**Hand-over after the visit: case packing robot for small can lines**

The customer builds canning lines for small drinks firms. At the end of the line, people still pack cans by hand, and they can't keep up or stay healthy doing it. He wants an enclosed case packing robot machine that lifts a whole layer of cans and sets it down in an open carton. He would take 60 a year.

**What it meets**
- Full cans, 53 mm diameter, 104 high, 0.2 kg, sometimes damp. They arrive upright in three files, 57 mm apart, standing at 870 mm above the floor.
- Cartons, 340 × 190 × 215 mm outside, top flaps loose. They hold two layers of 18 and travel at 630 mm.
- Both lines run left to right. Their spacing is ours to choose.
- Supply is three-phase 380 V, at most 4.5 kW, and air at 0.6 MPa.

**What it must do**
- Lift 20 kg, because heavier formats will follow. Format parts must change with hand tools.
- Pack 8 layers a minute, two shifts a day. The robot itself should need no greasing.
- Stop when somebody opens a door. Nobody may reach moving parts while it runs.

**Room**
- 2,500 mm along the lines, our conveyors included, and 2,100 mm across them.
- 2,800 mm under the pipes.
- 1,000 kg at most, for the hall's fork-lift.

**Money and our shop**
He will buy if parts and labour stay under €18,000 a machine. We are a frame and sheet-metal shop with a small machine room. Nothing longer than 800 mm goes on our mill. There is no budget for casting patterns or moulds.

## Design

## What one layer asks for

Eight layers a minute allow 7.5 s each. Eighteen cans weigh 3.6 kg, but the robot must lift 20 kg. Head, platform and the lower halves of the links add about 15 kg, so I size for 35 kg.

The layer has to clear the open flaps, cross to the carton and go down to its floor. That is motion in one vertical plane, so two driven axes are enough if the head stays level.

## Two motors that don't travel

| Layout | For | Against |
|---|---|---|
| Bought six-axis arm | flexible | takes most of the €18,000; three axes unused |
| Gantry with vertical slide | simple control | long rails need true seats on a frame we can't mill; one motor rides along |
| Five-bar arm under the roof | both motors fixed, all milled parts under 800 mm | needs a levelling linkage |

I take the five-bar. The cans run behind the front doors at y = 315 and the cartons at y = 1,198, so the head crosses 883 mm. The shoulders are 300 apart at z = 1,795. Upper arms are 450 long and forearms 720. With the first layer on the carton floor, the front wrist is 458 across and 878 below its shoulder. That is 990 mm, against 1,170 with the arm straight.

A third motor could level the head, but it would add moving mass and cost. Two parallelograms in series do it with two rods and a plate on the front elbow. Each rod has an M10 × 1.5 thread at one end and M10 × 1.25 at the other. Turning it in place changes its length by 0.25 mm a turn, which sets the platform level.

## Torque at the shoulder

The pick is the hard place. The front forearm hangs almost upright, so nearly all the weight acts on the front upper arm at 0.44 m. Lifting 120 mm in 0.4 s peaks at 3.7 m/s²:

- moving: 35 × (9.8 + 3.7) × 0.44 = 208 N·m, about 230 with the links' own weight
- holding: about 165 N·m

A 6.4 N·m servo through a 35:1 planetary reducer at 90% gives 200 N·m rated, and the drive must be set to allow no more than 400 peak, since the motor's 19 N·m would give 600. The reducer is rated at 550 N·m, and its own tapered roller bearings carry the upper arm.

## Accuracy without machining the frame

The frame is welded mainly from 100 × 100 × 3 tube. Two roof beams, 950 long, carry the arm. They stand 500 apart, and at the pick the 35 kg hang in front of both, 785 from the rear one. With about 115 kg of base, drives and upper links between them, the front beam carries 115 / 2 + 35 × 785 / 500 = 112 kg. At mid-span that sags it by 1,100 × 950³ / (48 × 210,000 × 1.83 × 10⁶) = 0.05 mm.

Precision stays in a 640 × 340 steel base. Both bracket seats are milled in one clamping, and the brackets are dowelled to them. Slots let the base slide 8 mm each way along the lines, to put the head over the cans.

## Links and pivots

The upper arm is milled from both sides to an 8 mm web with 7 mm ribs. Where the ribs begin, 68 mm from the shoulder, a peak of 400 N·m bends them with 340,000 / 41,000 = 8 MPa, so stiffness and bearing room set its size. Each forearm is a ladder of two 30 × 2.5 tubes, 150 apart, bonded into eyes and backed by spring pins.

Each elbow and wrist has two sealed bearings pressed against snap rings, and so has the levelling plate on the front elbow. A nut at 100 N·m clamps the inner stack with 100 / (0.2 × 0.016) = 31 kN. The aluminium spacers' noses, 27 outside and 20.1 inside, bear it with 31,000 / 255 = 122 MPa, about half the yield of 6061-T6. The wrists also bear the lower rod's moment, so they get double-row bearings.

## Holding 18 cans

Mechanical fingers would need room between cans that touch. Suction needs none. Each can has a 36 mm hole in the foam: at −60 kPa that holds 61 N, or 1,100 N in all, against 270 N for 20 kg being lifted. A 2.5 mm throttle above each hole limits the leak of a missing can to 4.9 mm² × 200 m/s, about 60 l/min. The ejector's 300 l/min is its free flow, so the vacuum that remains is to be tested.

The head is 320 × 166 in a carton 334 × 184 inside, which leaves 7 mm at each end. Four M6 screws, reached from above, release it.

## Presenting cans and cartons

- **Cans:** two low dividers keep the files apart. Three fingers step in between the seventh and eighth cans of each file and hold the queue. The end stop and front guide back off 10 mm for the lift.
- **Cartons:** a gate stops the carton and a sponge-faced clamp holds it. Two blades swing into opposite corners and lean all four flaps outward.
- **Force:** the cylinders run at 0.2 MPa. Two 20 mm pistons push 125 N, and each stroke ends where the work needs it.
- **Rollers:** seven full cartons sliding on driven rollers need 7 × 7.2 × 9.8 × 0.3 × 0.025 = 3.7 N·m, before chain losses. The gear motor gives 9.

## Materials and processes at 60 a year

With no patterns or moulds, our metal pieces start as tube, sheet, plate, bar or stock profile.

| Pieces | Material | Process and what it asks |
|---|---|---|
| Frame, door frames, belt stand | S235 tube | sawn, welded, painted; fixing holes from templates, rivet nuts in thin walls |
| Panels, window frames | DC01, 2 mm | laser cut, bent; shims take up weld error |
| Panes | polycarbonate | routed; 7.5 mm holes for M5 screws let the door panes expand |
| Arm base, brackets | S235, 20 mm | laser cut; then seats, bores, the brackets' top edges and dowel holes are machined |
| Upper arms, platform, head plates | 6061-T6 | milled from plate; rounded pocket corners |
| Pivot pins | 42CrMo4 | turned, induction hardened, ground |
| Roller frames, lane grid | stainless 304, for damp cans | laser cut; the frames are bent |
| Guide strips | HDPE on 6063 bar | sawn and drilled |

Servos, reducers, rollers, gear motors, cylinders and all electronics are bought.

## Lines and safety

Because the motors are fixed, only an 8 mm air tube and a 5 mm cable follow the arm, with a loop at each pivot. Each guard door has a coded switch, and so has the cabinet door, with switchgear behind it. Opening one vents the cylinders at once and ramps the arm down; delayed contacts then remove drive torque and apply the brakes. The cabinet's fan runs on, so a wire guard with 6 mm gaps covers it. The levelling plate comes within 149 mm of the front doors, and a hand at 1.6 m/s gets there in 149 / 1,600 = 0.093 s; unless the arm proves to stop sooner, the switches must lock the doors until it stands. Polyurethane buffers meet each upper arm one degree past its software limits.

## Assembly and service

Weld and coat the frame. Build the arm on the bench, hoist it in and bolt it under the roof beams. Slide in both conveyors, fit the wired backplate and control panel, then windows, doors and roof. To change one roller, take off guides and chain guard, open its chains, remove two bolts and lift it out.

## Check against the brief

| Target | Verdict |
|---|---|
| Lines at 870 and 630 mm | met: belt top at 870, rollers at 605 + 50 / 2 = 630; files 54 + 3 = 57 apart |
| 20 kg | torque and suction suffice for this cycle; whole arm to be tested |
| 8 layers a minute | to be tested, as is the life in two shifts; planned moves add up to 6.2 s, or 9.7 a minute |
| 2,500 along the lines | met, about 2,450 with the cabinet door shut; missed with it open at right angles: 640 + 1,500 + 714 = 2,854 |
| 2,100 across | met, 1,828 over the handles with the doors shut; missed with front and rear doors open: 1,700 + 470 + 645 = 2,815. The buyer must say whether all doors may swing out past his limits; if not, they must fold or slide |
| 2,800 high | met, 2,532 with signal tower |
| 1,000 kg | to be weighed; estimate 800 to 900 |
| 380 V, 4.5 kW | 380 V met; power to be measured: rated outputs add up to 2 × 2,000 + 2 × 120 + 240 = 4,480 W before losses, which would take it past 4.5 kW. So the controller caps the servos' joint output at 2,000 W, which leaves 4,500 − 2,000 − 480 = 2,020 W for losses; lifting at 0.47 m/s asks only 35 × 13.5 × 0.47 = 220 W |
| Air at 0.6 MPa | met for the cylinders, which run at 0.2, and for the air set, made for 1 MPa; the ejector's working pressure is to be confirmed |
| No greasing of the robot | met at the pivots: sealed bearings, maintenance-free rod ends; the reducers' grease life is to be confirmed |
| Format change with hand tools | met: screwed head, lane grid, comb and opener brackets |
| Stop at an open door | met: the four guard doors and the cabinet door have switches in one chain; stopping time to be tested |
| No reach to moving parts | missed alone: the sides are open below the windows for the conveyors, and the line must guard them until fixed panels and a tunnel over each conveyor do; the can tunnel's length is to be worked out to ISO 13857, within the 2,500 mm. Its distances end at openings of 120 mm, so where the cartons, 190 × 215, go in and out, light curtains must stop the machine for anything else |
| €18,000 | not costed; two axes, fixed motors and cut stock serve it, but parts and labour must be added up before release |

Weak spots, of which the first two stay open:
- With the head raised over the belt, the front upper arm stands 25.8° above level; over the carton the rear one stands at 25.2°. The limit is 26°. Taller formats have almost no lift left. The buyer must tell us their heights; the shoulders may have to go up.
- Heavier cartons overload the roller drive: seven with one 20 kg layer each need 7 × 20 × 9.8 × 0.3 × 0.025 = 10.3 N·m, and with two layers 20.6, against 9. Such formats need a stronger gear motor, with chains and inverter to match.
- After a full-speed crash into the buffers, reducers and pivots must be inspected.

Not yet in the model that follows:
- Side guards with their light curtains and, if the stopping test asks for them, door locks: these hold up its release, and add to weight and cost.

design.py (build123d, millimetres) builds the pieces and their assembly, and ends with product, the parts list, where each made piece names the folder of its shop programs. Part 1 of 5:

FILE: design.py
"""Enclosed two-axis case packer: a five-bar arm lifts cans from a belt into cartons on a roller conveyor.

X runs along the conveyors, Y from the doors to the back, Z up; the origin is on the floor under the front left corner.
"""
import functools
import math
from collections import defaultdict, namedtuple

from build123d import *


# ---------------------------------------------------------------- sizes
# Frame
WIDTH, DEPTH, HEIGHT = 1500, 1700, 2150
POST, POST_WALL = 100, 3
BAR, BAR_WALL = 50, 3                   # mullions, rails and braces
LEG_Z, SOLE_T = 70, 16
SILL_Z = 285                            # top of the sills
ROOF_T, FLOOR_T, SKIN_T = 2, 4, 2
FLOOR_Z = 278
TOP_Z = HEIGHT - ROOF_T
HEAD_Z = TOP_Z - POST                   # underside of the headers
MID_Z = (SILL_Z + HEAD_Z) / 2
CABINET_X, CABINET_Y = 1100, 820
RAIL_Z = 1200                           # top of the window rails
BRACE_LEG = 210
BEARER_YS, FRONT_BEARER_YS = (850, 1230), (185, 445)
LASHING_ZS = (112, 164)                 # holes for the transport brackets
VENT_HOLE = 5                           # only these are drilled before welding; the fixing holes follow from templates

# Doors and windows
DOOR_GAP, STILE, STILE_WALL = 3, 40, 2
DOOR_H = HEAD_Z - SILL_Z - 2 * DOOR_GAP
FRONT_DOOR_W, REAR_DOOR_W, CABINET_DOOR_W = 470, 645, 714
PANE_T, PANE_INSET = 5, 18
HINGE_PITCH, HINGE_H, LEAF_W, LEAF_T, KNUCKLE = 690, 100, 34, 4, 12
DOOR_SWINGS = (176, 168, 176, 176, 176)
HANDLE_L, HANDLE_OFF, HANDLE_OUT, HANDLE_D = 666, 25, 50, 27
WINDOW_BORDER, WINDOW_R, WINDOW_PANE_T = 58, 40, 4
FLANGE, SHIM_T = 30, 2                  # the shims take up what the welded openings stray

# Control column
PANEL_W = WIDTH - POST - CABINET_X
PANEL_X = CABINET_X + PANEL_W / 2
VENT, VENT_CUT, VENT_ZS = 150, 125, (846, 1889)
ISOLATOR_Z, SCREEN_Z, BUTTON_Z, BUTTON_PITCH = 1549, 1346, 1176, 50
SCREEN_W, SCREEN_H, SCREEN_CUT = 271, 213, (260, 202)
RECESS_W, RECESS_H, RECESS_D, RECESS_Z = 274, 360, 120, 515
AIR_X, AIR_Y, AIR_Z, BRANCH_X = 1243, 78, 512, 1253
TOWER_X, TOWER_Y, LENS_Z0, LENS_Z1 = 1364, 140, 196, 358
LATCH_Y, LATCH_Z = 750, 1132
WALL_X, WALL_Y = 1060, 860              # cell side of the cabinet's walls
BACKPLATE_W, BACKPLATE_H, BACKPLATE_T, BACKPLATE_GAP = 640, 1200, 4, 15

# Arm
ARM_X, ARM_Y, SHOULDER_Z = 520, 850, 1795
SHOULDER_GAP, WRIST_GAP = 300, 80
UPPER_L, FORE_L = 450, 720
HOME, ARM_UP, ARM_DOWN = 5, -26, 98     # upper arm, degrees below the outward horizontal
RATIO = 35
UPPER_W, HUB_D, KNEE_D, WEB_T = 60, 120, 58, 8
LADDER_W, TUBE_D, TUBE_WALL = 150, 30, 2.5
EYE_W, EYE_D, EYE_L, SOCKET_L = 36, 44, 80, 45
RUNG_AT, RUNG_L = (216, 518), 36
PIN_D, PIN_PLAY, PIN_HEAD, FLATS_L = 20, 0.01, 9, 5
B6004, B6001 = (20, 42, 12, 27), (12, 28, 8, 17.1)  # bore, outside, width, inner ring
B3004 = (20, 42, 16, 27)                # double row: the wrists also bear the moment of the lower levelling rod
BEARING_PRESS = 0.02
SB42, SNAP_RING_W, GROOVE_PLAY = (43.2, 1.5), 2.3, 0.1  # snap ring for a bore: groove, thickness
UPPER_CRANK, LOWER_CRANK = (130, 132), (60, 30)  # the levelling plate's two cranks: length, angle
LEVEL_T, LEVEL_HUB_D, LEVEL_GAP, LEVEL_ROD_D, BALL_W, BALL_GAP = 14, 54, 11, 16, 14, 3
BALL_SPACER_D, ROD_FINE_PITCH = 22, 1.25
BRACKET_T, BRACKET_IN = 20, 48          # its face toward the arm, from the arm's plane
SPOT_D, SPOT_DEPTH = 182, 1             # the reducer's milled seat
BASE_W, BASE_L, BASE_T, PAD_T = 340, 640, 20, 20
OVERRUN, BUFFER_D, BUFFER_L, BUFFER_LEVER = 1, 63, 40, 190  # the hard stops: degrees past the controller's limits
BASE_Z = HEAD_Z - PAD_T - BASE_T
ROOF_BEAM_GAP = 500
OUTPUT_PCD, OUTPUT_D, PILOT_D, MOUNT_PCD, MOTOR_PCD, MOTOR_SQ = 80, 100, 140, 168, 145, 130
REDUCER_L = 125                         # from its mounting face to the motor's
# Tool flange to ISO 9409-1-80-6-M8
TOOL_PCD, TOOL_PILOT, TOOL_PILOT_DEPTH, TOOL_D = 80, 50, 6, 100
PLATFORM_DROP, FLANGE_T, STEM_L, ADAPTER_T = 35, 20, 52, 10
HEAD_L, HEAD_W, LID_T, SUCTION_T, FOAM_T, RIM = 320, 166, 24, 22, 20, 20
# Head, stem, lane grid, comb and opener brackets are format parts: these load two layers of 18 slim cans
CAN_D, CAN_H, CAN_ROWS = 53, 104, (6, 3)
CARTON_L, CARTON_W, CARTON_H, BOARD = 340, 190, 215, 3  # outside; FEFCO 0201, with flaps of half its width
CAN_LANE, DIVIDER_T = CAN_D + 1, 3
FILE_PITCH = CAN_LANE + DIVIDER_T
CHANNEL_W = CAN_ROWS[1] * FILE_PITCH - DIVIDER_T

# Product belt
BELT_Y, BELT_Z, BELT_W, BELT_T = 315, 870, 160, 1.5
PULLEY_D, TAIL_X, DRIVE_X = 45, -235, 800
CROWN, CROWN_L, TAKE_UP = 0.8, 80, 12   # both pulleys taper by this from a plain middle, which tracks the belt
PULLEY_Z = BELT_Z - BELT_T - PULLEY_D / 2
SIDE_W, SIDE_H, SIDE_GAP = 20, 40, 164
SIDE_OUT = SIDE_GAP / 2 + SIDE_W
SIDE_TOP = PULLEY_Z + SIDE_H / 2
CHEEK_T = 10
STAND, STAND_XS, STAND_TOP, STAND_RAIL_ZS = 40, (70, 615), 815, (405, 588)
BELT_MOTOR_X, BELT_MOTOR_Z = 780, 715
STOP_X, STOP_Y, STOP_Z, STOP_STROKE = 680, 232, 918, 10
PUSHER_XS, PUSHER_STROKE, GATE_STROKE = (235, 500), 10, 50

# Carton rollers
ROLLER_D, ROLLER_Z, ROLLERS, ROLLER_END = 50, 605, 24, 50
ROLLER_PITCH = 8 * 12.7                 # eight links of 08B chain
LANE_X1, LANE_Y, LANE_W = 1800, 1155, 400
LANE_X0 = LANE_X1 - 2 * ROLLER_END - (ROLLERS - 1) * ROLLER_PITCH
LANE_Z0, LANE_Z1, LANE_T = 560, 650, 3
SPROCKET_D, SPROCKET_TEETH, CHAIN_YS = 51, 14, (976, 998)  # 08B; the teeth end at the chain's inner edge
BOX_X0, BOX_Z0 = 1557, 380
ROLLER_MOTOR_X, ROLLER_MOTOR_Z, PARTITION_Y, PARTITION_T = 1715, 470, 1018, 4
CARTON_Y0, CARTON_Y1 = 1103, 1298
CARTON_Y, GATE_W = CARTON_Y0 + CARTON_W / 2, 70
CARTON_PUSHER_XS = (500, 270, ARM_X + (CARTON_L + GATE_W) / 2)  # the clamps of the loaded and the waiting carton, and the gate

# Guides
ROD_D, ROD_OFF, UPRIGHT_L, STRIP_H, STRIP_T, CARRIER_H, CARRIER_T = 12, 20, 240, 40, 15, 20, 12
BELT_GUIDE_Z, CARTON_GUIDE_Z, LANE_BLOCK_Z = 965, 680, 580
BELT_GUIDE_X0, BELT_GUIDE_X1 = -250, 200

STEEL, SHEET, STAINLESS, ALUMINIUM = "mild steel S235", "steel DC01", "stainless steel 304", "aluminium 6061-T6"
WHITE, BLUE, GREEN = "#d9dee4 paint", "#2a72d4 paint", "#17a06a plastic"
BLACK, SILVER, INOX, ZINC = "#16181c anodised", "aluminium", "stainless steel", "zinc steel"

# ---------------------------------------------------------------- places, pieces and fastenings
X, Y, Z = Vector(1, 0, 0), Vector(0, 1, 0), Vector(0, 0, 1)
CUT = Mode.SUBTRACT
ON_END = (Align.CENTER, Align.CENTER, Align.MIN)
PITCH = {3: 0.5, 4: 0.7, 5: 0.8, 6: 1, 8: 1.25, 10: 1.5, 12: 1.75, 16: 2}
CLEARANCE = {3: 3.4, 4: 4.5, 5: 5.5, 6: 6.6, 8: 9, 10: 11, 12: 13.5}
LONG_ROW_HOLE = 5                       # the clearance hole of M4 screws in a row of about a metre or more
COUNTERBORE = {4: 8, 5: 10, 6: 11, 8: 15}
RIVET_D = {4: 6, 5: 7, 6: 9, 8: 11}
# The screws of the arm and of the conveyor drives are set in medium thread locker; those of M8 and more on the arm are of class 12.9


class Place:
    """Where a copy stands, and the body that carries it."""

    def __init__(self, loc, body=None):
        self.loc, self.body = loc, body

    def __mul__(self, inner):
        return Place(self.loc * inner.loc, inner.body or self.body)

    def point(self, *p):
        return (self.loc * Pos(*p)).position

    def way(self, v):
        return self.point(*v) - self.loc.position


def at(x=0, y=0, z=0, ex=X, ez=Z, on=None):
    return Place(Plane((x, y, z), ex, ez).location, on)


def spun(angle, on=None):
    return Place(Rot(0, 0, angle), on)


def polar(radius, angle):
    return Vector(radius * math.cos(math.radians(angle)), radius * math.sin(math.radians(angle)))


def ring_of(pcd, angles, z):
    return [polar(pcd / 2, a) + Z * z for a in angles]


def grid(xs, ys, zs):
    return [Vector(x, y, z) for x in xs for y in ys for z in zs]


def both(size):
    return (-size, size)


Screw = namedtuple("Screw", "name d length place host copy through into nut rivet clearance")
Drilling = namedtuple("Drilling", "at way d depth kind through fine", defaults=[None])  # kind: drill, ream, tap, counterbore or groove; fine: a fine pitch
PIECES, PLACES, MAKERS = {}, defaultdict(list), {}
SCREWS, PLANNED, HOLES = [], defaultdict(list), {}


def listed(name, entry, places):
    """Lists a piece with its copies; its make_ function then gives the blank with all its drilled and tapped holes."""
    PIECES[name] = entry
    PLACES[name] += places

    def finish(blank):
        @functools.cache
        @functools.wraps(blank)
        def make():
            with BuildPart() as piece:
                add(blank())
                HOLES[name] = PLANNED[name] + screw_holes(name, piece.part)
                if HOLES[name]:
                    add([bore_of(hole, "bought" in entry) for hole in HOLES[name]], mode=CUT)
            return piece.part

        make.blank, MAKERS[name] = blank, make
        return make

    return finish


def made(name, material, finish, *places):
    return listed(name, {"folder": name.lower().replace(" ", "_").replace("-", "_"), "material": material, "finish": finish}, places)


def bought(name, sold_as, finish, grams, *places, **more):
    return listed(name, {"bought": sold_as, "finish": finish, "grams": grams, **more}, places)


def drill(name, d, points, way, depth, kind="drill", through=True, fine=None):
    """Holes of a piece that no screw of the list goes into."""
    PLANNED[name] += [Drilling(Vector(p), way, d, depth, kind, through, fine) for p in points if all(h.at != Vector(p) for h in PLANNED[name])]


def add_copy(name, place):
    PLACES[name].append(place)
    return f"{name}-{len(PLACES[name])}"


def fix(host, size, points, way, into, via=(), only=None, nut_at=None, rivet=None, clearance=None):
    """Screws whose heads bear at these points of each copy of host. They pass host and via, and are tapped into the pieces named by into.

    Behind open sheet each gets a flange nut, nut_at below its head. A thin wall gets a rivet nut: rivet is the wall's depth below the head, and its thickness.
    """
    style, metric = size.rsplit(" ", 1)
    d, length = map(int, metric[1:].split("x"))
    into = [into] if isinstance(into, str) else into
    sold_as = {"Cap screw": "ISO4762", "Button screw": "ISO7380", "Hex bolt": "ISO4017", "Set screw": "ISO4026"}.get(style)
    if sold_as:
        PIECES.setdefault(size, {"bought": f"{sold_as} {metric}", "finish": "blackened steel" if style == "Cap screw" and d >= 8 else INOX})
        MAKERS.setdefault(size, functools.partial(make_screw, style, d, length))
    if rivet:
        rivet_nut = f"Rivet nut M{d} grip {rivet[1]}"
        PIECES[rivet_nut] = {"bought": f"blind rivet nut M{d}, flush head, for a {rivet[1]} mm wall", "finish": INOX, "grams": round(0.08 * d * d, 1), "set": True,
                             "threads": thread(d, *rivet_thread(d, rivet[1]), male=False)}
        MAKERS[rivet_nut] = functools.partial(make_rivet_nut, d, rivet[1])
    for k, owner in enumerate(PLACES[host]):
        for p in points if only is None or k in only else ():
            place = owner * Place(Plane(p, z_dir=-way).location)
            behind = add_copy("Flange nut", place * at(z=-nut_at, ez=-Z)) if nut_at else None
            in_wall = add_copy(rivet_nut, place * at(z=-rivet[0], ez=-Z)) if rivet else None
            SCREWS.append(Screw(add_copy(size, place), d, length, place, host, k, {host, *via} - set(into), into, behind, in_wall, clearance or CLEARANCE[d]))


def screw_holes(name, blank):
    """The clearance holes, counterbores and threads that the listed screws need in a piece."""
    box, holes = blank.bounding_box(), []
    low, high = box.min - Vector(1, 1, 1), box.max + Vector(1, 1, 1)
    for screw in (s for s in SCREWS if name in s.through or name in s.into):
        for place in PLACES[name]:
            local = Place(place.loc.inverse()) * screw.place
            head, way = local.point(0, 0, 0), local.way(-Z)
            tip = head + way * screw.length
            if any(max(a, b) < lo or min(a, b) > hi for a, b, lo, hi in zip(head, tip, low, high)):
                continue
            hits = sorted({round((p - head).dot(way), 3) for p, _ in blank.find_intersection_points(Axis(head, way))})
            for start, end in zip(hits[::2], hits[1::2]):
                if end < 0.1 or start > screw.length - 0.5:
                    continue
                if name in screw.into and screw.rivet:
                    found = [Drilling(head + way * start, way, RIVET_D[screw.d] + 0.1, end - start, "drill", True)]
                elif name in screw.into:
                    through = end < screw.length + 4 * PITCH[screw.d] + 0.3 * screw.d + 1
                    depth = end - start if through else math.ceil(screw.length + 1.5 * PITCH[screw.d] - start)
                    found = [Drilling(head + way * start, way, screw.d, depth, "tap", through)]
                else:
                    found = [Drilling(head + way * start, way, screw.clearance, end - start, "drill", True)]
                    if start < -0.1:
                        found.append(Drilling(head + way * start, way, COUNTERBORE[screw.d], -start, "counterbore", False))
                middle = lambda h: h.at + h.way * (h.depth / 2)
                holes += [f for f in found if not any(h.d == f.d and (middle(h) - middle(f)).length < 0.05 for h in holes)]
    return holes


def pitch_of(hole):
    return hole.fine or PITCH.get(hole.d, 0)


def drill_depth(hole):
    """How far a blind hole is drilled at full size: past the thread, or past the reamed length."""
    return hole.depth + {"tap": 2 * pitch_of(hole), "ream": 1.5}.get(hole.kind, 0)


def drill_size(hole):
    return round(hole.d - {"tap": pitch_of(hole), "ream": 0.2}.get(hole.kind, 0), 2)


def bore_of(hole, plain):
    """The room that a hole takes; blind ones end in a drill point of 140 degrees."""
    if hole.kind == "groove":
        return Solid.make_cylinder(hole.d / 2, hole.depth, Plane(hole.at, z_dir=hole.way))
    r, core, deep = hole.d / 2, drill_size(hole) / 2, drill_depth(hole)
    outline = [(0, -1), (r, -1), (r, hole.depth + 1.5 * hole.through)]
    if hole.through or plain or hole.kind == "counterbore":
        outline.append((0, outline[-1][1]))
    else:
        outline += [(core, hole.depth), (core, deep)] * (core < r) + [(0, deep + core * math.tan(math.radians(20)))]
    section = Face(Wire.make_polygon([(a, 0, b) for a, b in outline]))
    return Solid.revolve(section, 360, Axis.Z).moved(Plane(hole.at, z_dir=hole.way).location)


# ---------------------------------------------------------------- features that many pieces share
def block(xs, ys, zs, r=0, mode=Mode.ADD):
    """A block between these limits, its edges along Z rounded to r."""
    with BuildSketch(Plane.XY.offset(min(zs))) as outline:
        with Locations((sum(xs) / 2, sum(ys) / 2)):
            size = abs(xs[1] - xs[0]), abs(ys[1] - ys[0])
            RectangleRounded(*size, r) if r else Rectangle(*size)
    extrude(outline.sketch, abs(zs[1] - zs[0]), mode=mode)


def barrel(start, way, d, length, mode=Mode.ADD):
    with Locations(Plane(start, z_dir=way)):
        Cylinder(d / 2, length, align=ON_END, mode=mode)


def hexagon(flats, z0, z1, mode=Mode.ADD):
    with BuildSketch(Plane.XY.offset(z0)) as outline:
        RegularPolygon(flats / 2, 6, major_radius=False)
    extrude(outline.sketch, z1 - z0, mode=mode)


def turned(*outline, centre=(0, 0, 0), mode=Mode.ADD):
    """A half section of (diameter, z) points, revolved about an axis along Z."""
    with BuildSketch(Plane(centre, X, -Y)) as section:
        with BuildLine():
            Polyline([(d / 2, z) for d, z in outline], close=True)
        make_face()
    revolve(section.sketch, Axis(centre, Z), mode=mode)


def seat(centre, d, z_mouth, z_floor, lead=0.5):
    """A bore for a bearing or a pilot, with its lead-in chamfer."""
    turned((0, z_mouth), (d + 2 * lead, z_mouth), (d, z_mouth + math.copysign(lead, z_floor - z_mouth)), (d, z_floor), (0, z_floor), centre=(*centre, 0), mode=CUT)


def hull(*circles):
    """The outline that a band takes round these (x, y, radius) circles, listed anticlockwise."""
    ways = []
    for (x0, y0, r0), (x1, y1, r1) in zip(circles, circles[1:] + circles[:1]):
        ways.append(math.degrees(math.atan2(y1 - y0, x1 - x0) - math.acos((r0 - r1) / math.hypot(x1 - x0, y1 - y0))))
    arcs = []
    for (x, y, r), before, after in zip(circles, ways[-1:] + ways, ways):
        sweep = (after - before) % 360
        arcs.append([Vector(x, y) + polar(r, before + sweep * k / 2) for k in range(3)])
    edges = [Edge.make_three_point_arc(*a) for a in arcs] + [Edge.make_line(a[2], b[0]) for a, b in zip(arcs, arcs[1:] + arcs[:1])]
    return Face(Wire(edges))


def bent_section(line, t):
    """The section of a sheet that is bent square, with an inside radius of t. The metal lies to the left of the line."""
    points = [Vector(p) for p in line]
    lefts = [Z.cross((b - a).normalized()) * t for a, b in zip(points, points[1:])]
    other = [points[0] + lefts[0], *(p + a + b for p, a, b in zip(points[1:], lefts, lefts[1:])), points[-1] + lefts[-1]]
    with BuildSketch() as section:
        with BuildLine():
            Polyline(points + other[::-1], close=True)
        make_face()
        for p, q, a, b in zip(points[1:], other[1:], lefts, lefts[1:]):
            for corner, radius in zip((p, q), (2 * t, t) if a.cross(b).Z > 0 else (t, 2 * t)):
                fillet(section.vertices().sort_by_distance(corner)[0], radius)
    return section.sketch


def folded(line, t, xs):
    """Sheet folded along X; line holds its (y, z) corners."""
    extrude(Plane.YZ.offset(xs[0]) * bent_section(line, t), xs[1] - xs[0], dir=X)


def tray(w, h, depth, t=SKIN_T):
    """A panel with its face at z = 0 and four flanges toward -z; the corners close to 0.3."""
    for size, span, out in ((h, w, Y), (w, h, X)):
        plane = Plane((0, 0, 0), out, out.cross(Z))
        section = bent_section([(size / 2, -depth), (size / 2, 0), (-size / 2, 0), (-size / 2, -depth)], t)
        extrude(plane * section, span / 2 - 2 * t, both=True)
        for side in both(1):
            across, along = (side * (size / 2 - t), side * size / 2), both(span / 2 - t - 0.3)
            block(*((along, across) if out == Y else (across, along)), (-depth, -2 * t))


def box_tube(length, w, h, wall, mitred=False):
    """Hollow section along X from 0; a mitred one is longer on its -y side."""
    with BuildPart() as tube:
        with BuildSketch(Plane.YZ.offset(-w * mitred)):
            RectangleRounded(w, h, 1.5 * wall)
            RectangleRounded(w - 2 * wall, h - 2 * wall, 0.5 * wall, mode=CUT)
        extrude(amount=length + 2 * w * mitred)
        if mitred:
            split(bisect_by=Plane((0, 0, 0), z_dir=(1, -1, 0)))
            split(bisect_by=Plane((length, 0, 0), z_dir=(-1, -1, 0)))
    return tube.part


def flat(xs, ys, t, r=0):
    """A flat piece from z = 0 to t."""
    with BuildPart() as plate:
        block(xs, ys, (0, t), r)
    return plate.part


def sleeve(bore, d, length, lead=0.3):
    with BuildPart() as bush:
        turned((bore, 0), (d - 2 * lead, 0), (d, lead), (d, length - lead), (d - 2 * lead, length), (bore, length))
    return bush.part


def endless(centres, d, t, width):
    """A belt or chain that lies on two wheels of diameter d, from z = 0 to width."""
    with BuildPart() as band:
        extrude(hull(*((x, y, d / 2 + t) for x, y in centres)), width, dir=Z)
        extrude(hull(*((x, y, d / 2) for x, y in centres)), width, dir=Z, mode=CUT)
    return band.part


# ---------------------------------------------------------------- standard parts
@functools.cache
def make_screw(style, d, length):
    with BuildPart() as screw:
        lead = min(0.12 * d, 0.6)
        turned((0, 0), (d, 0), (d, lead - length), (d - 2 * lead, -length), (0, -length))
        if style == "Cap screw":
            head = {4: 7, 5: 8.5, 6: 10, 8: 13, 10: 16, 12: 18}[d]
            turned((0, 0), (head, 0), (head, 0.9 * d), (0.9 * head, d), (0, d))
            hexagon({4: 3, 5: 4, 6: 5, 8: 6, 10: 8, 12: 10}[d], 0.45 * d, d, CUT)
        elif style == "Button screw":
            head = {4: 7.6, 5: 9.5, 6: 10.5}[d]
            turned((0, 0), (head, 0), (head, 0.08 * d), (0.9 * head, 0.22 * d), (0.76 * d, 0.55 * d), (0, 0.55 * d))
            hexagon({4: 2.5, 5: 3, 6: 4}[d], 0.2 * d, d, CUT)
        elif style == "Hex bolt":
            hexagon(*{6: (10, 0, 4), 8: (13, 0, 5.3), 12: (18, 0, 7.5)}[d])
        else:
            hexagon(d / 2, -0.5 * d, 0, CUT)
    return screw.part


def rivet_thread(d, wall):
    return wall + 2, wall + 2 + 1.1 * d


@functools.cache
def make_rivet_nut(d, wall):  # as set, from the wall's face inward; its sunk rim is left out
    body, (start, end) = RIVET_D[d], rivet_thread(d, wall)
    with BuildPart() as rivet:
        turned((d + 0.4, 0), (body, 0), (body, wall), (body + 2, wall), (body + 2, wall + 1.5), (body, wall + 1.5), (body, end), (d, end), (d, start), (d + 0.4, start))
    return rivet.part


def grommet(hole, bore, t):
    """In a sheet that lies from z = 0 to t."""
    with BuildPart() as ring:
        turned((bore, -2), (hole + 4, -2), (hole + 4, 0), (hole, 0), (hole, t), (hole + 4, t), (hole + 4, t + 2), (bore, t + 2))
    return ring.part


def nut(d, flats, height, collar=0):
    with BuildPart() as blank:
        hexagon(flats, 0, height)
        if collar:
            turned((0, height), (0.94 * flats, height), (0.8 * flats, height + collar), (0, height + collar))
        barrel((0, 0, 0), Z, d, height + collar, CUT)
    return blank.part


def inner_ring(size):
    bore, _, width, land = size
    with BuildPart() as ring:
        turned((bore, 0), (land, 0), (land, width), (bore, width))
    return ring.part


def outer_ring(size):
    """With its balls and seals, which stand back from the faces."""
    bore, d, width, land = size
    rim = d - (land - bore)
    with BuildPart() as ring:
        turned((land + 0.1, 0.3), (rim, 0.3), (rim, 0), (d, 0), (d, width), (rim, width), (rim, width - 0.3), (land + 0.1, width - 0.3))
    return ring.part


def standard(name, size, *places, finish=ZINC):
    return listed(name, {"bought": size, "finish": finish}, places)


def thread(d, z0, z1, pitch=None, male=True):
    return [{"male": male, "d": d, "pitch": pitch or PITCH[d], "from": [0, 0, z0], "to": [0, 0, z1]}]


@bought("Pane screw M5x16", "flanged button screw ISO 7380-2 M5 x 16", INOX, 3.4, threads=thread(5, 0, -16))
def make_pane_screw():
    with BuildPart() as screw:
        add(make_screw("Button screw", 5, 16))
        turned((0, 0), (11.8, 0), (11.8, 1), (0, 1))
    return screw.part


@bought("Flange nut", "serrated flange nut DIN 6923 M5", INOX, 2)
def make_flange_nut():
    with BuildPart() as blank:
        hexagon(8, 0, 5)
        turned((0, 0), (11.8, 0), (11.8, 1), (7, 2), (0, 2))
    return blank.part


# ---------------------------------------------------------------- frame: MIG welded, ground flush, painted as one
HALF, SPAN_X, SPAN_Y = POST / 2, WIDTH - 2 * POST, DEPTH - 2 * POST
POST_Z = LEG_Z + SOLE_T
CORNERS = {"Front left post": (HALF, HALF, -Y), "Front right post": (WIDTH - HALF, HALF, X),
           "Rear right post": (WIDTH - HALF, DEPTH - HALF, Y), "Rear left post": (HALF, DEPTH - HALF, -X)}
POST_AT = {name: at(x, y, POST_Z, Z, out) for name, (x, y, out) in CORNERS.items()}
FOOT_AT = [at(x, y) for x, y, _ in CORNERS.values()]
MULLION_X = CABINET_X - BAR / 2
SILL_MID, HEAD_MID = SILL_Z - HALF, HEAD_Z + HALF


def beam(length):
    return box_tube(length, POST, POST, POST_WALL)


def vent(name, side, wall):
    """A hole that lets the air out of a tube while it is welded; side leads from its axis to the face."""
    drill(name, VENT_HOLE, [X * 80 + side], -side.normalized(), wall)


@made("Front left post", STEEL, WHITE, POST_AT["Front left post"])
def make_front_left_post():
    return beam(TOP_Z - POST_Z)


@made("Front right post", STEEL, WHITE, POST_AT["Front right post"])
def make_front_right_post():
    return beam(TOP_Z - POST_Z)


@made("Rear right post", STEEL, WHITE, POST_AT["Rear right post"])
def make_rear_right_post():
    return beam(TOP_Z - POST_Z)


@made("Rear left post", STEEL, WHITE, POST_AT["Rear left post"])
def make_rear_left_post():
    return beam(TOP_Z - POST_Z)


for corner in CORNERS:
    for out in (Y, Z):
        drill(corner, 10, [X * (z - POST_Z) + out * HALF for z in LASHING_ZS], -out, POST_WALL)


@made("Sole plate", STEEL, WHITE, *(p * at(z=LEG_Z) for p in FOOT_AT))
def make_sole_plate():
    return flat(both(HALF), both(HALF), SOLE_T, 1.5 * POST_WALL)


drill("Sole plate", 16, [(0, 0, 0)], Z, SOLE_T, "tap")


@made("Long sill", STEEL, WHITE, at(POST, HALF, SILL_MID), at(POST, DEPTH - HALF, SILL_MID))
def make_long_sill():
    return beam(SPAN_X)


@made("Side sill", STEEL, WHITE, at(HALF, POST, SILL_MID, Y), at(WIDTH - HALF, POST, SILL_MID, Y))
def make_side_sill():
    return beam(SPAN_Y)


@made("Front header", STEEL, WHITE, at(POST, HALF, HEAD_MID))
def make_front_header():
    return beam(SPAN_X)


@made("Rear header", STEEL, WHITE, at(POST, DEPTH - HALF, HEAD_MID))
def make_rear_header():
    return beam(SPAN_X)


@made("Left header", STEEL, WHITE, at(HALF, POST, HEAD_MID, Y))
def make_left_header():
    return beam(SPAN_Y)


@made("Right header", STEEL, WHITE, at(WIDTH - HALF, POST, HEAD_MID, Y))
def make_right_header():
    return beam(SPAN_Y)


@made("Cabinet header", STEEL, WHITE, at(MULLION_X, POST, HEAD_MID, Y))
def make_cabinet_header():
    return box_tube(SPAN_Y, BAR, POST, POST_WALL)


@made("Roof beam", STEEL, WHITE, *(at(POST, ARM_Y + dy, HEAD_MID) for dy in both(ROOF_BEAM_GAP / 2)))
def make_roof_beam():
    return beam(CABINET_X - BAR - POST)


@made("Base pad", STEEL, WHITE, *(at(ARM_X, ARM_Y + side * ROOF_BEAM_GAP / 2, HEAD_Z - PAD_T, X * side) for side in both(1)))
def make_base_pad():
    return flat(both(BASE_W / 2), both(38), PAD_T, 5)


@made("Front mullion", STEEL, WHITE, at(MULLION_X, HALF, SILL_Z, Z, Y))
def make_front_mullion():
    return box_tube(HEAD_Z - SILL_Z, BAR, POST, BAR_WALL)


@made("Side mullion", STEEL, WHITE, at(WIDTH - HALF, CABINET_Y + BAR / 2, SILL_Z, Z, X))
def make_side_mullion():
    return box_tube(HEAD_Z - SILL_Z, BAR, POST, BAR_WALL)


@made("Cabinet post", STEEL, WHITE, at(MULLION_X, CABINET_Y + BAR / 2, FLOOR_Z, Z, X))
def make_cabinet_post():
    return box_tube(HEAD_Z - FLOOR_Z, BAR, BAR, BAR_WALL)


RIGHT_OPENING = DEPTH - POST - CABINET_Y - BAR


@made("Left rail", STEEL, WHITE, at(BAR / 2, POST, RAIL_Z - BAR / 2, Y))
def make_left_rail():
    return box_tube(SPAN_Y, BAR, BAR, BAR_WALL)


@made("Right rail", STEEL, WHITE, at(WIDTH - BAR / 2, CABINET_Y + BAR, RAIL_Z - BAR / 2, Y))
def make_right_rail():
    return box_tube(RIGHT_OPENING, BAR, BAR, BAR_WALL)


def brace_at(x, y, along):
    """It rises from the post's face at x, y to the header."""
    return at(x, y, HEAD_Z - BRACE_LEG, along + Z, along.cross(Z))


@made("Corner brace", STEEL, WHITE, brace_at(POST - 33, POST, Y), brace_at(POST - 33, DEPTH - POST, -Y),
      brace_at(POST, DEPTH - POST + 23, X), brace_at(WIDTH - POST, DEPTH - POST + 23, -X))
def make_corner_brace():
    return box_tube(BRACE_LEG * math.sqrt(2), BAR, 40, BAR_WALL, mitred=True)


@made("Floor bearer", STEEL, WHITE, *(at(POST, y, FLOOR_Z - FLOOR_T - 40) for y in BEARER_YS))
def make_floor_bearer():
    return box_tube(SPAN_X, 40, 80, BAR_WALL)


@made("Front bearer", STEEL, WHITE, *(at(POST, y, FLOOR_Z - FLOOR_T - 40) for y in FRONT_BEARER_YS))
def make_front_bearer():  # it carries the belt stand and the stop
    return box_tube(SPAN_X, 40, 80, BAR_WALL)


MAINS_ENTRY = at(1260, 310, FLOOR_Z)
ENTRY_L, ENTRY_W, ENTRY_PITCH, ENTRY_WAYS, ENTRY_CUT = 260, 44, 20, 11, (224, 22)


@made("Floor", STEEL, WHITE, at(POST, POST, FLOOR_Z - FLOOR_T))
def make_floor():
    with BuildPart() as floor:
        block((0, SPAN_X), (0, SPAN_Y), (0, FLOOR_T))
        x, y, _ = MAINS_ENTRY.point(0, 0, 0) - Vector(POST, POST)
        with BuildSketch(), Locations((x, y)):
            RectangleRounded(*ENTRY_CUT, 4)
        extrude(amount=FLOOR_T, mode=CUT)
    return floor.part


for member, side, wall in (("Long sill", -Z * HALF, POST_WALL), ("Cabinet header", Y * -BAR / 2, POST_WALL), ("Roof beam", Z * HALF, POST_WALL),
                           ("Side mullion", -Z * HALF, BAR_WALL), ("Cabinet post", Y * BAR / 2, BAR_WALL),
                           ("Corner brace", Y * BAR / 2, BAR_WALL), ("Floor bearer", -Z * 40, BAR_WALL), ("Front bearer", -Z * 40, BAR_WALL)):
    vent(member, side, wall)

WALL_AT = at(WALL_X, (POST + CABINET_Y) / 2, (FLOOR_Z + HEAD_Z) / 2, -Y, -X)
UPPER_ENTRY, LOWER_ENTRY = (at(WALL_X, 650, z, Y, -X) for z in (1985, 340))


@made("Cabinet wall", SHEET, WHITE, WALL_AT)
def make_cabinet_wall():
    with BuildPart() as wall:
        tray(CABINET_Y - POST, HEAD_Z - FLOOR_Z, FLANGE)
        with BuildSketch(), Locations([(WALL_AT.loc.inverse() * entry.loc).position for entry in (UPPER_ENTRY, LOWER_ENTRY)]):
            RectangleRounded(*ENTRY_CUT, 4)
        extrude(amount=-SKIN_T, mode=CUT)
    return wall.part


@made("Cabinet back", SHEET, WHITE, at(PANEL_X, WALL_Y, (FLOOR_Z + TOP_Z) / 2, -X, Y))
def make_cabinet_back():
    with BuildPart() as wall:
        tray(PANEL_W, TOP_Z - FLOOR_Z, FLANGE)
    return wall.part


# The cabinet door closes on a rebate that runs all round its opening
CABINET_DOOR_D, KEEPER_T, KEEPER_GAP, KEEPER_W, CUSHION_W = 25, 4, 3, 25, 12
OPENING_W, OPENING_H = CABINET_Y - POST, HEAD_Z - SILL_Z
KEEPER_AT = at(WIDTH - CABINET_DOOR_D - KEEPER_GAP - KEEPER_T, POST + OPENING_W / 2, MID_Z, Y, X)


@made("Door keeper", STEEL, WHITE, *(KEEPER_AT * at(x) for x in reversed(both((OPENING_W - KEEPER_W) / 2))))
def make_door_keeper():
    return flat(both(KEEPER_W / 2), both(OPENING_H / 2), KEEPER_T)


@made("Door rebate", STEEL, WHITE, *(KEEPER_AT * at(y=y) for y in both((OPENING_H - KEEPER_W) / 2)))
def make_door_rebate():
    return flat(both(OPENING_W / 2 - KEEPER_W), both(KEEPER_W / 2), KEEPER_T)


def gasket(w, h, band, t):
    """A closed frame of strip, w by h inside."""
    with BuildPart() as strip:
        block(both(w / 2 + band), both(h / 2 + band), (0, t))
        block(both(w / 2), both(h / 2), (0, t), mode=CUT)
    return strip.part


@bought("Door cushion", "self-adhesive EPDM foam strip 12 x 4.5, 5 m", "black rubber", 48, KEEPER_AT * at(z=KEEPER_T), material="foam")
def make_door_cushion():  # the door's edge squeezes it by a third all round, which keeps the cam tight
    return gasket(OPENING_W - 2 * CUSHION_W, OPENING_H - 2 * CUSHION_W, CUSHION_W, 1.5 * KEEPER_GAP)


@bought("Levelling foot", "levelling foot M16 x 100, pad 76, 15 kN", "chrome", 420, *FOOT_AT, threads=thread(16, 36, 130))
def make_levelling_foot():
    with BuildPart() as foot:
        turned((0, 0), (74, 0), (76, 2), (76, 6), (70, 8), (60, 9), (38, 24), (16, 26), (16, 129), (14, 130), (0, 130))
        hexagon(24, 25, 36)
    return foot.part


@standard("Foot nut", "ISO4032 M16", *(p * at(z=LEG_Z, ez=-Z) for p in FOOT_AT))
def make_foot_nut():
    return nut(16, 24, 14.8)


ROOF_INSET = 4


@made("Roof", SHEET, WHITE, at(z=TOP_Z))
def make_roof():
    with BuildPart() as roof:
        block((ROOF_INSET, WIDTH - ROOF_INSET), (ROOF_INSET, DEPTH - ROOF_INSET), (0, ROOF_T), 5)
        barrel((TOWER_X, TOWER_Y, 0), Z, 14, ROOF_T, CUT)
    return roof.part


fix("Roof", "Button screw M5x16", grid((180, 750, 1320), (25, DEPTH - 25), [ROOF_T]) + grid((25, WIDTH - 25), (180, 850, 1520), [ROOF_T]), -Z,
    ["Front header", "Rear header", "Left header", "Right header"], rivet=(ROOF_T, POST_WALL))

# ---------------------------------------------------------------- doors: x from the hinge edge, y inward, z along the hinge
DOORS = {"front left door": (FRONT_DOOR_W, POST + DOOR_GAP, 0, X, Z), "front right door": (FRONT_DOOR_W, CABINET_X - BAR - DOOR_GAP, 0, -X, -Z),
         "rear right door": (REAR_DOOR_W, WIDTH - POST - DOOR_GAP, DEPTH, -X, Z), "rear left door": (REAR_DOOR_W, POST + DOOR_GAP, DEPTH, X, -Z),
         "cabinet door": (CABINET_DOOR_W, WIDTH, POST + DOOR_GAP, Y, Z)}
DOOR_AT = {name: at(x, y, MID_Z, ex, ez, name) for name, (_, x, y, ex, ez) in DOORS.items()}
GLAZED = [(DOOR_AT[name], DOORS[name][0]) for name in list(DOORS)[:4]]
STILE_L, S2 = DOOR_H - STILE, STILE / 2
HINGE_PIN = (-DOOR_GAP / 2, -KNUCKLE / 2)
HINGE_AT = [door * at(*HINGE_PIN, z) for door in DOOR_AT.values() for z in (-HINGE_PITCH, 0, HINGE_PITCH)]


def rail_places(doors):
    return [door * p for door, w in doors for p in (at(S2, S2, STILE_L / 2, X, Y), at(w - S2, S2, -STILE_L / 2, -X, Y))]


@made("Hinge stile", STEEL, WHITE, *(door * at(S2, S2, -STILE_L / 2, Z, Y) for door, _ in GLAZED))
def make_hinge_stile():
    return box_tube(STILE_L, STILE, STILE, STILE_WALL, mitred=True)


@made("Handle stile", STEEL, WHITE, *(door * at(w - S2, S2, STILE_L / 2, -Z, Y) for door, w in GLAZED))
def make_handle_stile():
    return box_tube(STILE_L, STILE, STILE, STILE_WALL, mitred=True)


@made("Front door rail", STEEL, WHITE, *rail_places(GLAZED[:2]))
def make_front_door_rail():
    return box_tube(FRONT_DOOR_W - STILE, STILE, STILE, STILE_WALL, mitred=True)


@made("Rear door rail", STEEL, WHITE, *rail_places(GLAZED[2:]))
def make_rear_door_rail():
    return box_tube(REAR_DOOR_W - STILE, STILE, STILE, STILE_WALL, mitred=True)


@made("Front pane", "PC", "clear", *(door * at(w / 2, STILE, 0, X, Y) for door, w in GLAZED[:2]))
def make_front_pane():
    return flat(both(FRONT_DOOR_W / 2 - PANE_INSET), both(DOOR_H / 2 - PANE_INSET), PANE_T, 5)


@made("Rear pane", "PC", "clear", *(door * at(w / 2, STILE, 0, X, Y) for door, w in GLAZED[2:]))
def make_rear_pane():
    return flat(both(REAR_DOOR_W / 2 - PANE_INSET), both(DOOR_H / 2 - PANE_INSET), PANE_T, 5)


for pane, w in (("Front pane", FRONT_DOOR_W), ("Rear pane", REAR_DOOR_W)):
    fix(pane, "Pane screw M5x16", grid(both(w / 2 - 29), (-795, -265, 265, 795), [PANE_T]), -Z, ["Hinge stile", "Handle stile"],
        rivet=(PANE_T, STILE_WALL), clearance=7.5)  # room for the pane to grow with heat

HINGE = "black zinc surface hinge 100 x 68"


def hinge_leaf(side):
    """About the pin; side -1 is the leaf on the frame, which carries the pin."""
    with BuildPart() as leaf:
        with BuildSketch(Plane.XZ.offset(-KNUCKLE / 2)):
            with Locations((side * LEAF_W / 2, 0)):
                RectangleRounded(LEAF_W, HINGE_H, 4)
        extrude(amount=LEAF_T)
        quarter = HINGE_H / 4
        if side < 0:
            barrel(-Z * HINGE_H / 2, Z, KNUCKLE, HINGE_H)
            barrel(-Z * (quarter + 0.1), Z, KNUCKLE + 0.4, 2 * quarter + 0.2, CUT)
            barrel(-Z * HINGE_H / 2, Z, 6, HINGE_H)
        else:
            barrel(-Z * HINGE_H / 2, Z, KNUCKLE + 0.4, HINGE_H, CUT)
            block((0, KNUCKLE), (KNUCKLE / 2 - LEAF_T, KNUCKLE / 2), both(quarter))
            barrel(-Z * quarter, Z, KNUCKLE, 2 * quarter)
            barrel(-Z * quarter, Z, 6.1, 2 * quarter, CUT)
    return leaf.part


@bought("Frame leaf", HINGE, "black paint", 110, *(p * at(on="frame") for p in HINGE_AT), material="zinc")
def make_frame_leaf():
    return hinge_leaf(-1)


@bought("Door leaf", HINGE, "black paint", 95, *HINGE_AT, material="zinc")
def make_door_leaf():
    return hinge_leaf(1)


LEAF_HOLES = [grid([x], [KNUCKLE / 2 - LEAF_T], (-36, 0, 36)) for x in both(22)]
fix("Frame leaf", "Button screw M5x16", LEAF_HOLES[0], Y, [*CORNERS, "Front mullion"], rivet=(LEAF_T, POST_WALL))
fix("Door leaf", "Button screw M5x16", LEAF_HOLES[1], Y, "Hinge stile", only=range(12), rivet=(LEAF_T, STILE_WALL))
fix("Door leaf", "Button screw M5x12", LEAF_HOLES[1], Y, "Flange nut", via=["Cabinet door"], only=range(12, 15), nut_at=LEAF_T + SKIN_T)


@bought("Door handle", "offset tubular handle, 610 centres", "black paint", 520, *(door * at(w - S2, 0, 0, X, -Y) for door, w in GLAZED), material=ALUMINIUM)
def make_door_handle():
    with BuildPart() as handle:
        barrel((-HANDLE_OFF, -HANDLE_L / 2, HANDLE_OUT), Y, HANDLE_D, HANDLE_L)
        for end in both(1):
            block(both(17), (end * (HANDLE_L / 2 - 42), end * HANDLE_L / 2), (0, 6), 4)
            with BuildSketch(Plane.XZ.offset(-end * (HANDLE_L / 2 - 8))):
                add(hull((-HANDLE_OFF, HANDLE_OUT, HANDLE_D / 2 + 0.5), (-1, 15, 14)))
            extrude(amount=8, both=True)
    return handle.part


fix("Door handle", "Button screw M5x16", grid([0], both(305), [6]), -Z, "Handle stile", rivet=(6, STILE_WALL))

# Each guard door closes against a coded switch under the header, whose magnet keeps it shut with three times what a tilt of 10 degrees asks
SWITCH_AT = [at(*tuple(door.point(w - 90, STILE, 0))[:2], HEAD_Z, door.way(Y).cross(Z), Z, door.body) for door, w in GLAZED]
# The cabinet door's pair meets below the rebate, and stays 1 apart, so that this door still closes on its cushion
MAGNET_RISE, SWITCH_DROP = 16, 30
CABINET_SWITCH_AT = DOOR_AT["cabinet door"] * at(CABINET_DOOR_W - 90, SKIN_T + MAGNET_RISE, HEAD_Z - SWITCH_DROP - MID_Z)


@bought("Door magnet", "coded actuator for a safety switch", "red plastic", 20, *(p * at(0, 0, -13, X, Y) for p in (*SWITCH_AT, CABINET_SWITCH_AT)))
def make_door_magnet():
    return flat(both(30), both(7), 10, 2)


@bought("Door switch", "coded safety switch 24 V, two channels, with 60 N holding magnet", "red plastic", 70, *(p * at(0, 10, 0, X, Z, "frame") for p in SWITCH_AT),
        CABINET_SWITCH_AT * at(0, 11, 0, X, Z, "frame"))
def make_door_switch():
    with BuildPart() as switch:
        block(both(30), (0, 22), (-20, 0), 2)
    return switch.part


@made("Magnet bracket", SHEET, WHITE, CABINET_SWITCH_AT * at(0, -MAGNET_RISE, -13, X, Y))
def make_magnet_bracket():  # welded inside the cabinet door
    with BuildPart() as bracket:
        folded([(12, 0), (12, MAGNET_RISE), (-12, MAGNET_RISE), (-12, 0)], SKIN_T, both(30))
    return bracket.part


@bought("Switch spacer", "steel spacer 4.3 x 10 x 30", ZINC, 15, *(CABINET_SWITCH_AT * at(x, 22, 0, on="frame") for x in both(20)))
def make_switch_spacer():
    return sleeve(4.3, 10, SWITCH_DROP)


fix("Door magnet", "Cap screw M4x16", grid(both(20), [0], [5]), -Z, ["Front door rail", "Rear door rail", "Magnet bracket"], rivet=(5, STILE_WALL))
fix("Door switch", "Cap screw M4x30", grid(both(20), [11], [-20]), Z, ["Front header", "Rear header"], only=range(4), rivet=(20, POST_WALL))
fix("Door switch", "Cap screw M4x60", grid(both(20), [11], [-20]), Z, "Right header", only=[4], rivet=(20 + SWITCH_DROP, POST_WALL))

LATCH_AT = at(WIDTH, LATCH_Y, LATCH_Z + 50, Y, X, "cabinet door")
LATCH = "flush cabinet lock with swing handle and cam"


@made("Cabinet door", SHEET, WHITE, DOOR_AT["cabinet door"] * at(CABINET_DOOR_W / 2, 0, 0, X, -Y))
def make_cabinet_door():
    with BuildPart() as door:
        tray(CABINET_DOOR_W, DOOR_H, CABINET_DOOR_D)
        barrel((PLACES["Cabinet door"][0].loc.inverse() * LATCH_AT.loc).position, -Z, 20.5, SKIN_T, CUT)
    return door.part


CAM_Z = -CABINET_DOOR_D - KEEPER_GAP - KEEPER_T


@bought("Lock plate", LATCH, "chrome", 110, LATCH_AT)
def make_lock_plate():
    with BuildPart() as plate:
        block(both(16), (-124, 24), (0, 4), 5)
        barrel((0, 0, 0), -Z, 20, -CAM_Z - 0.1)
        barrel((0, 0, 4), -Z, 10.1, 40, CUT)
    return plate.part


@bought("Lock handle", LATCH, "chrome", 90, LATCH_AT * at(on="lock handle"))
def make_lock_handle():
    with BuildPart() as handle:
        block(both(9), (-100, 10), (4.1, 7), 4)
        barrel((0, 0, CAM_Z), Z, 10, 5 - CAM_Z)
        block(both(3.5), both(3.5), (CAM_Z - 3.8, CAM_Z))
        barrel((0, -80, 6), Z, 11, 1, CUT)  # key hole
    return handle.part


@bought("Lock cam", "cam for a cabinet lock, 60 long", ZINC, 35, LATCH_AT * at(z=CAM_Z - 4, on="lock handle"))
def make_lock_cam():
    with BuildPart() as cam:
        block((-10, 60), both(10), (0, 4), 5)
        chamfer(cam.edges().group_by(Axis.Z)[-1], 2)  # lead-in
        block(both(3.5), both(3.5), (0, 4), mode=CUT)
    return cam.part


fix("Lock cam", "Button screw M5x12", [(0, 0, 0)], Z, "Lock handle")
fix("Lock plate", "Button screw M4x6", grid([0], (17, -112), [-SKIN_T]), Z, "Lock plate", via=["Cabinet door"])

# ---------------------------------------------------------------- side windows
# Under the windows the cell is open for the conveyors; the line that it stands in must guard these openings
WINDOW_H = HEAD_Z - RAIL_Z - SHIM_T
WINDOW_Z = RAIL_Z + WINDOW_H / 2
LEFT_WINDOW_W, RIGHT_WINDOW_W = SPAN_Y - 2 * DOOR_GAP, RIGHT_OPENING - 2 * DOOR_GAP
LEFT_WINDOW = at(0, DEPTH / 2, WINDOW_Z, -Y, -X)

RIGHT_WINDOW = at(WIDTH, DEPTH - POST - RIGHT_OPENING / 2, WINDOW_Z, Y, X)
GLAZING = at(z=-SKIN_T - WINDOW_PANE_T)  # bonded behind the frame with 2 mm foam glazing tape, which is left out


def window_frame(w):
    with BuildPart() as frame:
        tray(w, WINDOW_H, FLANGE)
        block(both(w / 2 - WINDOW_BORDER), both(WINDOW_H / 2 - WINDOW_BORDER), (-SKIN_T, 0), WINDOW_R, CUT)
    return frame.part


@made("Left window frame", SHEET, BLUE, LEFT_WINDOW)
def make_left_window_frame():
    return window_frame(LEFT_WINDOW_W)


@made("Right window frame", SHEET, BLUE, RIGHT_WINDOW)
def make_right_window_frame():
    return window_frame(RIGHT_WINDOW_W)


@made("Left pane", "PC", "clear", LEFT_WINDOW * GLAZING)
def make_left_pane():
    return flat(both(LEFT_WINDOW_W / 2 - 32), both(WINDOW_H / 2 - 32), WINDOW_PANE_T, 10)


@made("Right pane", "PC", "clear", RIGHT_WINDOW * GLAZING)
def make_right_pane():
    return flat(both(RIGHT_WINDOW_W / 2 - 32), both(WINDOW_H / 2 - 32), WINDOW_PANE_T, 10)


for side, xs in (("Left", (-450, 0, 450)), ("Right", (-220, 220))):
    for up in both(1):
        fix(f"{side} window frame", "Button screw M5x16", grid(xs, [up * (WINDOW_H / 2 - SKIN_T)], [-20]), Y * up, [f"{side} rail", f"{side} header"],
            rivet=(SKIN_T + SHIM_T * (up > 0), BAR_WALL))

# ---------------------------------------------------------------- control column: x to the right, y up, z toward the operator
def facing(z, dx=0):
    return at(PANEL_X + dx, 0, z, X, -Y)


BUTTON_XS = [k * BUTTON_PITCH for k in range(-2, 3)]
BUTTON_AT = [facing(BUTTON_Z, x) for x in BUTTON_XS]
BEHIND = -SKIN_T


@made("Control panel", SHEET, WHITE, facing(MID_Z))
def make_control_panel():
    with BuildPart() as panel:
        tray(PANEL_W - 2 * SHIM_T, HEAD_Z - SILL_Z - 2 * SHIM_T, FLANGE)
        with BuildSketch(Plane.XY.move(Pos(0, -MID_Z))):
            with Locations([(0, z) for z in VENT_ZS]):
                RectangleRounded(VENT_CUT, VENT_CUT, 2)
            with Locations((0, SCREEN_Z)):
                RectangleRounded(*SCREEN_CUT, 2)
            with Locations((0, RECESS_Z)):
                Rectangle(RECESS_W, RECESS_H)
            with Locations((0, ISOLATOR_Z)):
                Circle(6)
            with Locations([(x, BUTTON_Z) for x in BUTTON_XS]):
                Circle(22.5 / 2)  # IEC 60947-5-1, D22
        extrude(amount=BEHIND, mode=CUT)
    return panel.part


for side in both(1):
    fix("Control panel", "Button screw M5x16", grid([side * (PANEL_W / 2 - SHIM_T - SKIN_T)], (-430, -110, 560), [-20]), X * side, ["Front mullion", "Front right post"],
        rivet=(SKIN_T + SHIM_T, POST_WALL))

SHIMMED = [s for s in SCREWS if s.host == "Control panel" or s.host.endswith("window frame") and s.place.way(Z).Z < 0]


@bought("Packing shim", "packing washer 5.3 x 15, 2 thick, picked to suit", INOX, 2.4, *(s.place * at(z=-SKIN_T, ez=-Z) for s in SHIMMED))
def make_packing_shim():
    return sleeve(5.3, 15, SHIM_T, 0.1)


@bought("Panel gasket", "self-adhesive EPDM foam strip 6 x 3, 4.1 m", "black rubber", 14, facing(MID_Z) * at(z=-11.5), material="foam")
def make_panel_gasket():  # round the panel's flanges, where the opening squeezes it by a third
    return gasket(PANEL_W - 2 * SHIM_T, OPENING_H - 2 * SHIM_T, 1.5 * SHIM_T, 6)


RECESS_BACK = RECESS_D + SKIN_T
AIR_OUT_X, AIR_TEE_Z = 1345, 632
RECESS_PORTS = [(AIR_OUT_X, AIR_Z), (AIR_OUT_X, AIR_TEE_Z), (1175, 381)]


@made("Air recess", SHEET, WHITE, at(PANEL_X, RECESS_BACK, RECESS_Z, -X, Y))
def make_air_recess():
    with BuildPart() as recess:
        tray(RECESS_W + 2 * SKIN_T, RECESS_H + 2 * SKIN_T, RECESS_D)
        for x, z in RECESS_PORTS:
            barrel((PANEL_X - x, z - RECESS_Z, 0), -Z, 15, SKIN_T, CUT)
    return recess.part


@bought("Air grommet", "rubber grommet for a 15 hole and a 10 tube", "black rubber", 1, *(at(x, RECESS_D, z, X, Y) for x, z in RECESS_PORTS[:2]), material="rubber")
def make_air_grommet():
    return grommet(15, 10, SKIN_T)


@bought("Louvre", "louvred filter 150 x 150 with mat, IP54", "#d4d9df plastic", 150, *(facing(z) for z in VENT_ZS))
def make_louvre():
    with BuildPart() as louvre:
        turned_in = VENT / 2 - 7
        block(both(VENT / 2), both(VENT / 2), (0, 8), 3)
        block(both(VENT_CUT / 2 - 0.5), both(VENT_CUT / 2 - 0.5), (-14, 0), 2)
        block(both(turned_in), (-55, 63), (1, 8), mode=CUT)
        barrel((0, 0, 1), -Z, 112, 15, CUT)
        with BuildSketch(Plane.YZ):
            with Locations([(y, 0) for y in range(-50, 72, 12)]):
                Polygon((0, 2), (2.5, 2), (-4.5, 12), (-7, 12), align=None)
        extrude(amount=VENT / 2 - 3, both=True)
    return louvre.part


fix("Louvre", "Button screw M4x8", grid(both(69), both(69), [BEHIND])[::3], Z, "Louvre", via=["Control panel"])


@bought("Cabinet fan", "axial fan 120 x 38, 24 V 6 W", "black plastic", 260, facing(VENT_ZS[0]) * at(z=-52))
def make_cabinet_fan():
    with BuildPart() as fan:
        block(both(60), both(60), (0, 38), 5)
        barrel((0, 0, 0), Z, 114, 38, CUT)
        barrel((0, 0, 0), Z, 46, 32)
        with PolarLocations(0, 4, 45):
            Box(116, 5, 3, align=ON_END)
        with PolarLocations(38, 7), Locations(Location((0, 0, 18), (35, 0, 0))):
            Box(34, 26, 1.5)
    return fan.part


@bought("Fan guard", "wire finger guard for a 120 fan", "chrome", 60, facing(VENT_ZS[0]) * at(z=-55))
def make_fan_guard():  # gaps of 6; its middle is open over the fan's hub, where the cable enters
    with BuildPart() as guard:
        for r in range(26, 59, 8):
            turned((2 * r - 2, 0), (2 * r + 2, 0), (2 * r + 2, 3), (2 * r - 2, 3))
        with PolarLocations(50, 4, 45):
            Box(48, 3, 3, align=ON_END)
        with Locations(grid(both(52.5), both(52.5), [0])):
            Cylinder(5, 3, align=ON_END)
    return guard.part


fix("Fan guard", "Cap screw M4x50", grid(both(52.5), both(52.5), [0]), Z, "Louvre", via=["Cabinet fan"])

SCREEN = "10 inch touch screen, 24 V 15 W, Ethernet"


@bought("Screen", SCREEN, "black plastic", 900, facing(SCREEN_Z))
def make_screen():
    with BuildPart() as screen:
        block(both(SCREEN_W / 2), both(SCREEN_H / 2), (0, 7), 7)
        chamfer(screen.edges().group_by(Axis.Z)[-1], 1.5)
        block(both(SCREEN_CUT[0] / 2 - 1), both(SCREEN_CUT[1] / 2 - 1), (-32, 0), 2)
        block(both(112), both(63), (5, 7), mode=CUT)
    return screen.part


@bought("Screen glass", SCREEN, "#4b4f58 plastic", 150, facing(SCREEN_Z) * at(z=5))
def make_screen_glass():
    return flat(both(112), both(63), 1.5)


@bought("Screen clamp", "panel clamp for a touch screen", ZINC, 25, *(facing(SCREEN_Z) * spun(a) for a in (0, 180)))
def make_screen_clamp():
    with BuildPart() as clamp:
        folded([(82, -34), (108, -34), (108, BEHIND)], 2, both(40))
    return clamp.part


fix("Screen clamp", "Cap screw M4x10", grid(both(25), [90], [-34]), Z, "Screen")

ISOLATOR = "lockable main isolator, 3 poles, 400 V 32 A"


@bought("Isolator plate", ISOLATOR, "#e9a92c plastic", 30, facing(ISOLATOR_Z))
def make_isolator_plate():
    return flat(both(33), both(33), 12, 4)


@bought("Isolator knob", ISOLATOR, "#b3161d plastic", 35, facing(ISOLATOR_Z))
def make_isolator_knob():
    with BuildPart() as knob:
        turned((0, 12), (64, 12), (62, 32), (56, 32), (55, 22), (0, 22))
        block(both(29), both(6), (20, 37), 4)
    return knob.part


@bought("Isolator switch", "switch block of a main isolator, 3 poles, 400 V 32 A", "dark grey plastic", 220, facing(ISOLATOR_Z))
def make_isolator_switch():
    with BuildPart() as switch:
        block(both(32), both(32), (BEHIND - 4, BEHIND), 3)
        block(both(18), both(30), (-76, BEHIND))
        barrel((0, 0, BEHIND), Z, 8, SKIN_T)
    return switch.part


fix("Isolator switch", "Cap screw M4x16", grid(both(25), both(25), [BEHIND - 4])[::3], Z, "Isolator plate", via=["Control panel"])

BUTTON = "22 mm operator head, IP65"


@bought("Button bezel", BUTTON, "chrome", 18, *BUTTON_AT, threads=thread(22, 0, -14, 1))
def make_button_bezel():
    with BuildPart() as bezel:
        turned((0, -14), (22, -14), (22, 0), (30, 0), (30, 8), (27, 11), (23, 11), (23, 6), (0, 6))
    return bezel.part


def button_cap():
    with BuildPart() as cap:
        turned((0, 6), (23, 6), (23, 13), (20, 15), (0, 16))
    return cap.part


@bought("Start button", BUTTON, "#14955f plastic", 3, BUTTON_AT[0])
def make_start_button():
    return button_cap()


@bought("Reset button", BUTTON, "#d8bd2c plastic", 3, BUTTON_AT[1])
def make_reset_button():
    return button_cap()


@bought("Halt button", BUTTON, "#b3161d plastic", 3, BUTTON_AT[2])
def make_halt_button():
    return button_cap()


@bought("Emergency stop", BUTTON, "#b3161d plastic", 12, BUTTON_AT[3])
def make_emergency_stop():
    with BuildPart() as mushroom:
        turned((0, 6), (23, 6), (23, 20), (39, 22), (40, 28), (36, 32), (20, 35), (0, 35.5))
    return mushroom.part


@bought("Power lamp", BUTTON, "#e8ecf4 plastic", 3, BUTTON_AT[4])
def make_power_lamp():
    return button_cap()


@bought("Contact block", "22 mm ring nut with contact and lamp block, 24 V 3 A", "dark grey plastic", 30, *BUTTON_AT, threads=thread(22, BEHIND, -16, 1, male=False))
def make_contact_block():
    with BuildPart() as contacts:
        barrel((0, 0, BEHIND), -Z, 30, 16)
        block(both(13), both(17), (-50, -18), 2)
        barrel((0, 0, BEHIND), -Z, 22, 14, CUT)
    return contacts.part


TOWER = "LED signal tower 50 mm, three colours, 24 V 5 W"
TOWER_AT = at(TOWER_X, TOWER_Y, HEIGHT)


def tower_thread(z, male):
    return thread(40, z, z + 10, 1.5, male)


@bought("Tower stem", TOWER, "chrome", 260, TOWER_AT, threads=tower_thread(LENS_Z0, True))
def make_tower_stem():
    with BuildPart() as stem:
        turned((0, 0), (54, 0), (54, 12), (46, 16), (46, 48), (40, 52), (40, 58), (27, 60), (27, 94), (34, 108), (42, 132), (48, 160), (50, LENS_Z0),
               (40, LENS_Z0), (40, LENS_Z0 + 10), (0, LENS_Z0 + 10))
    return stem.part
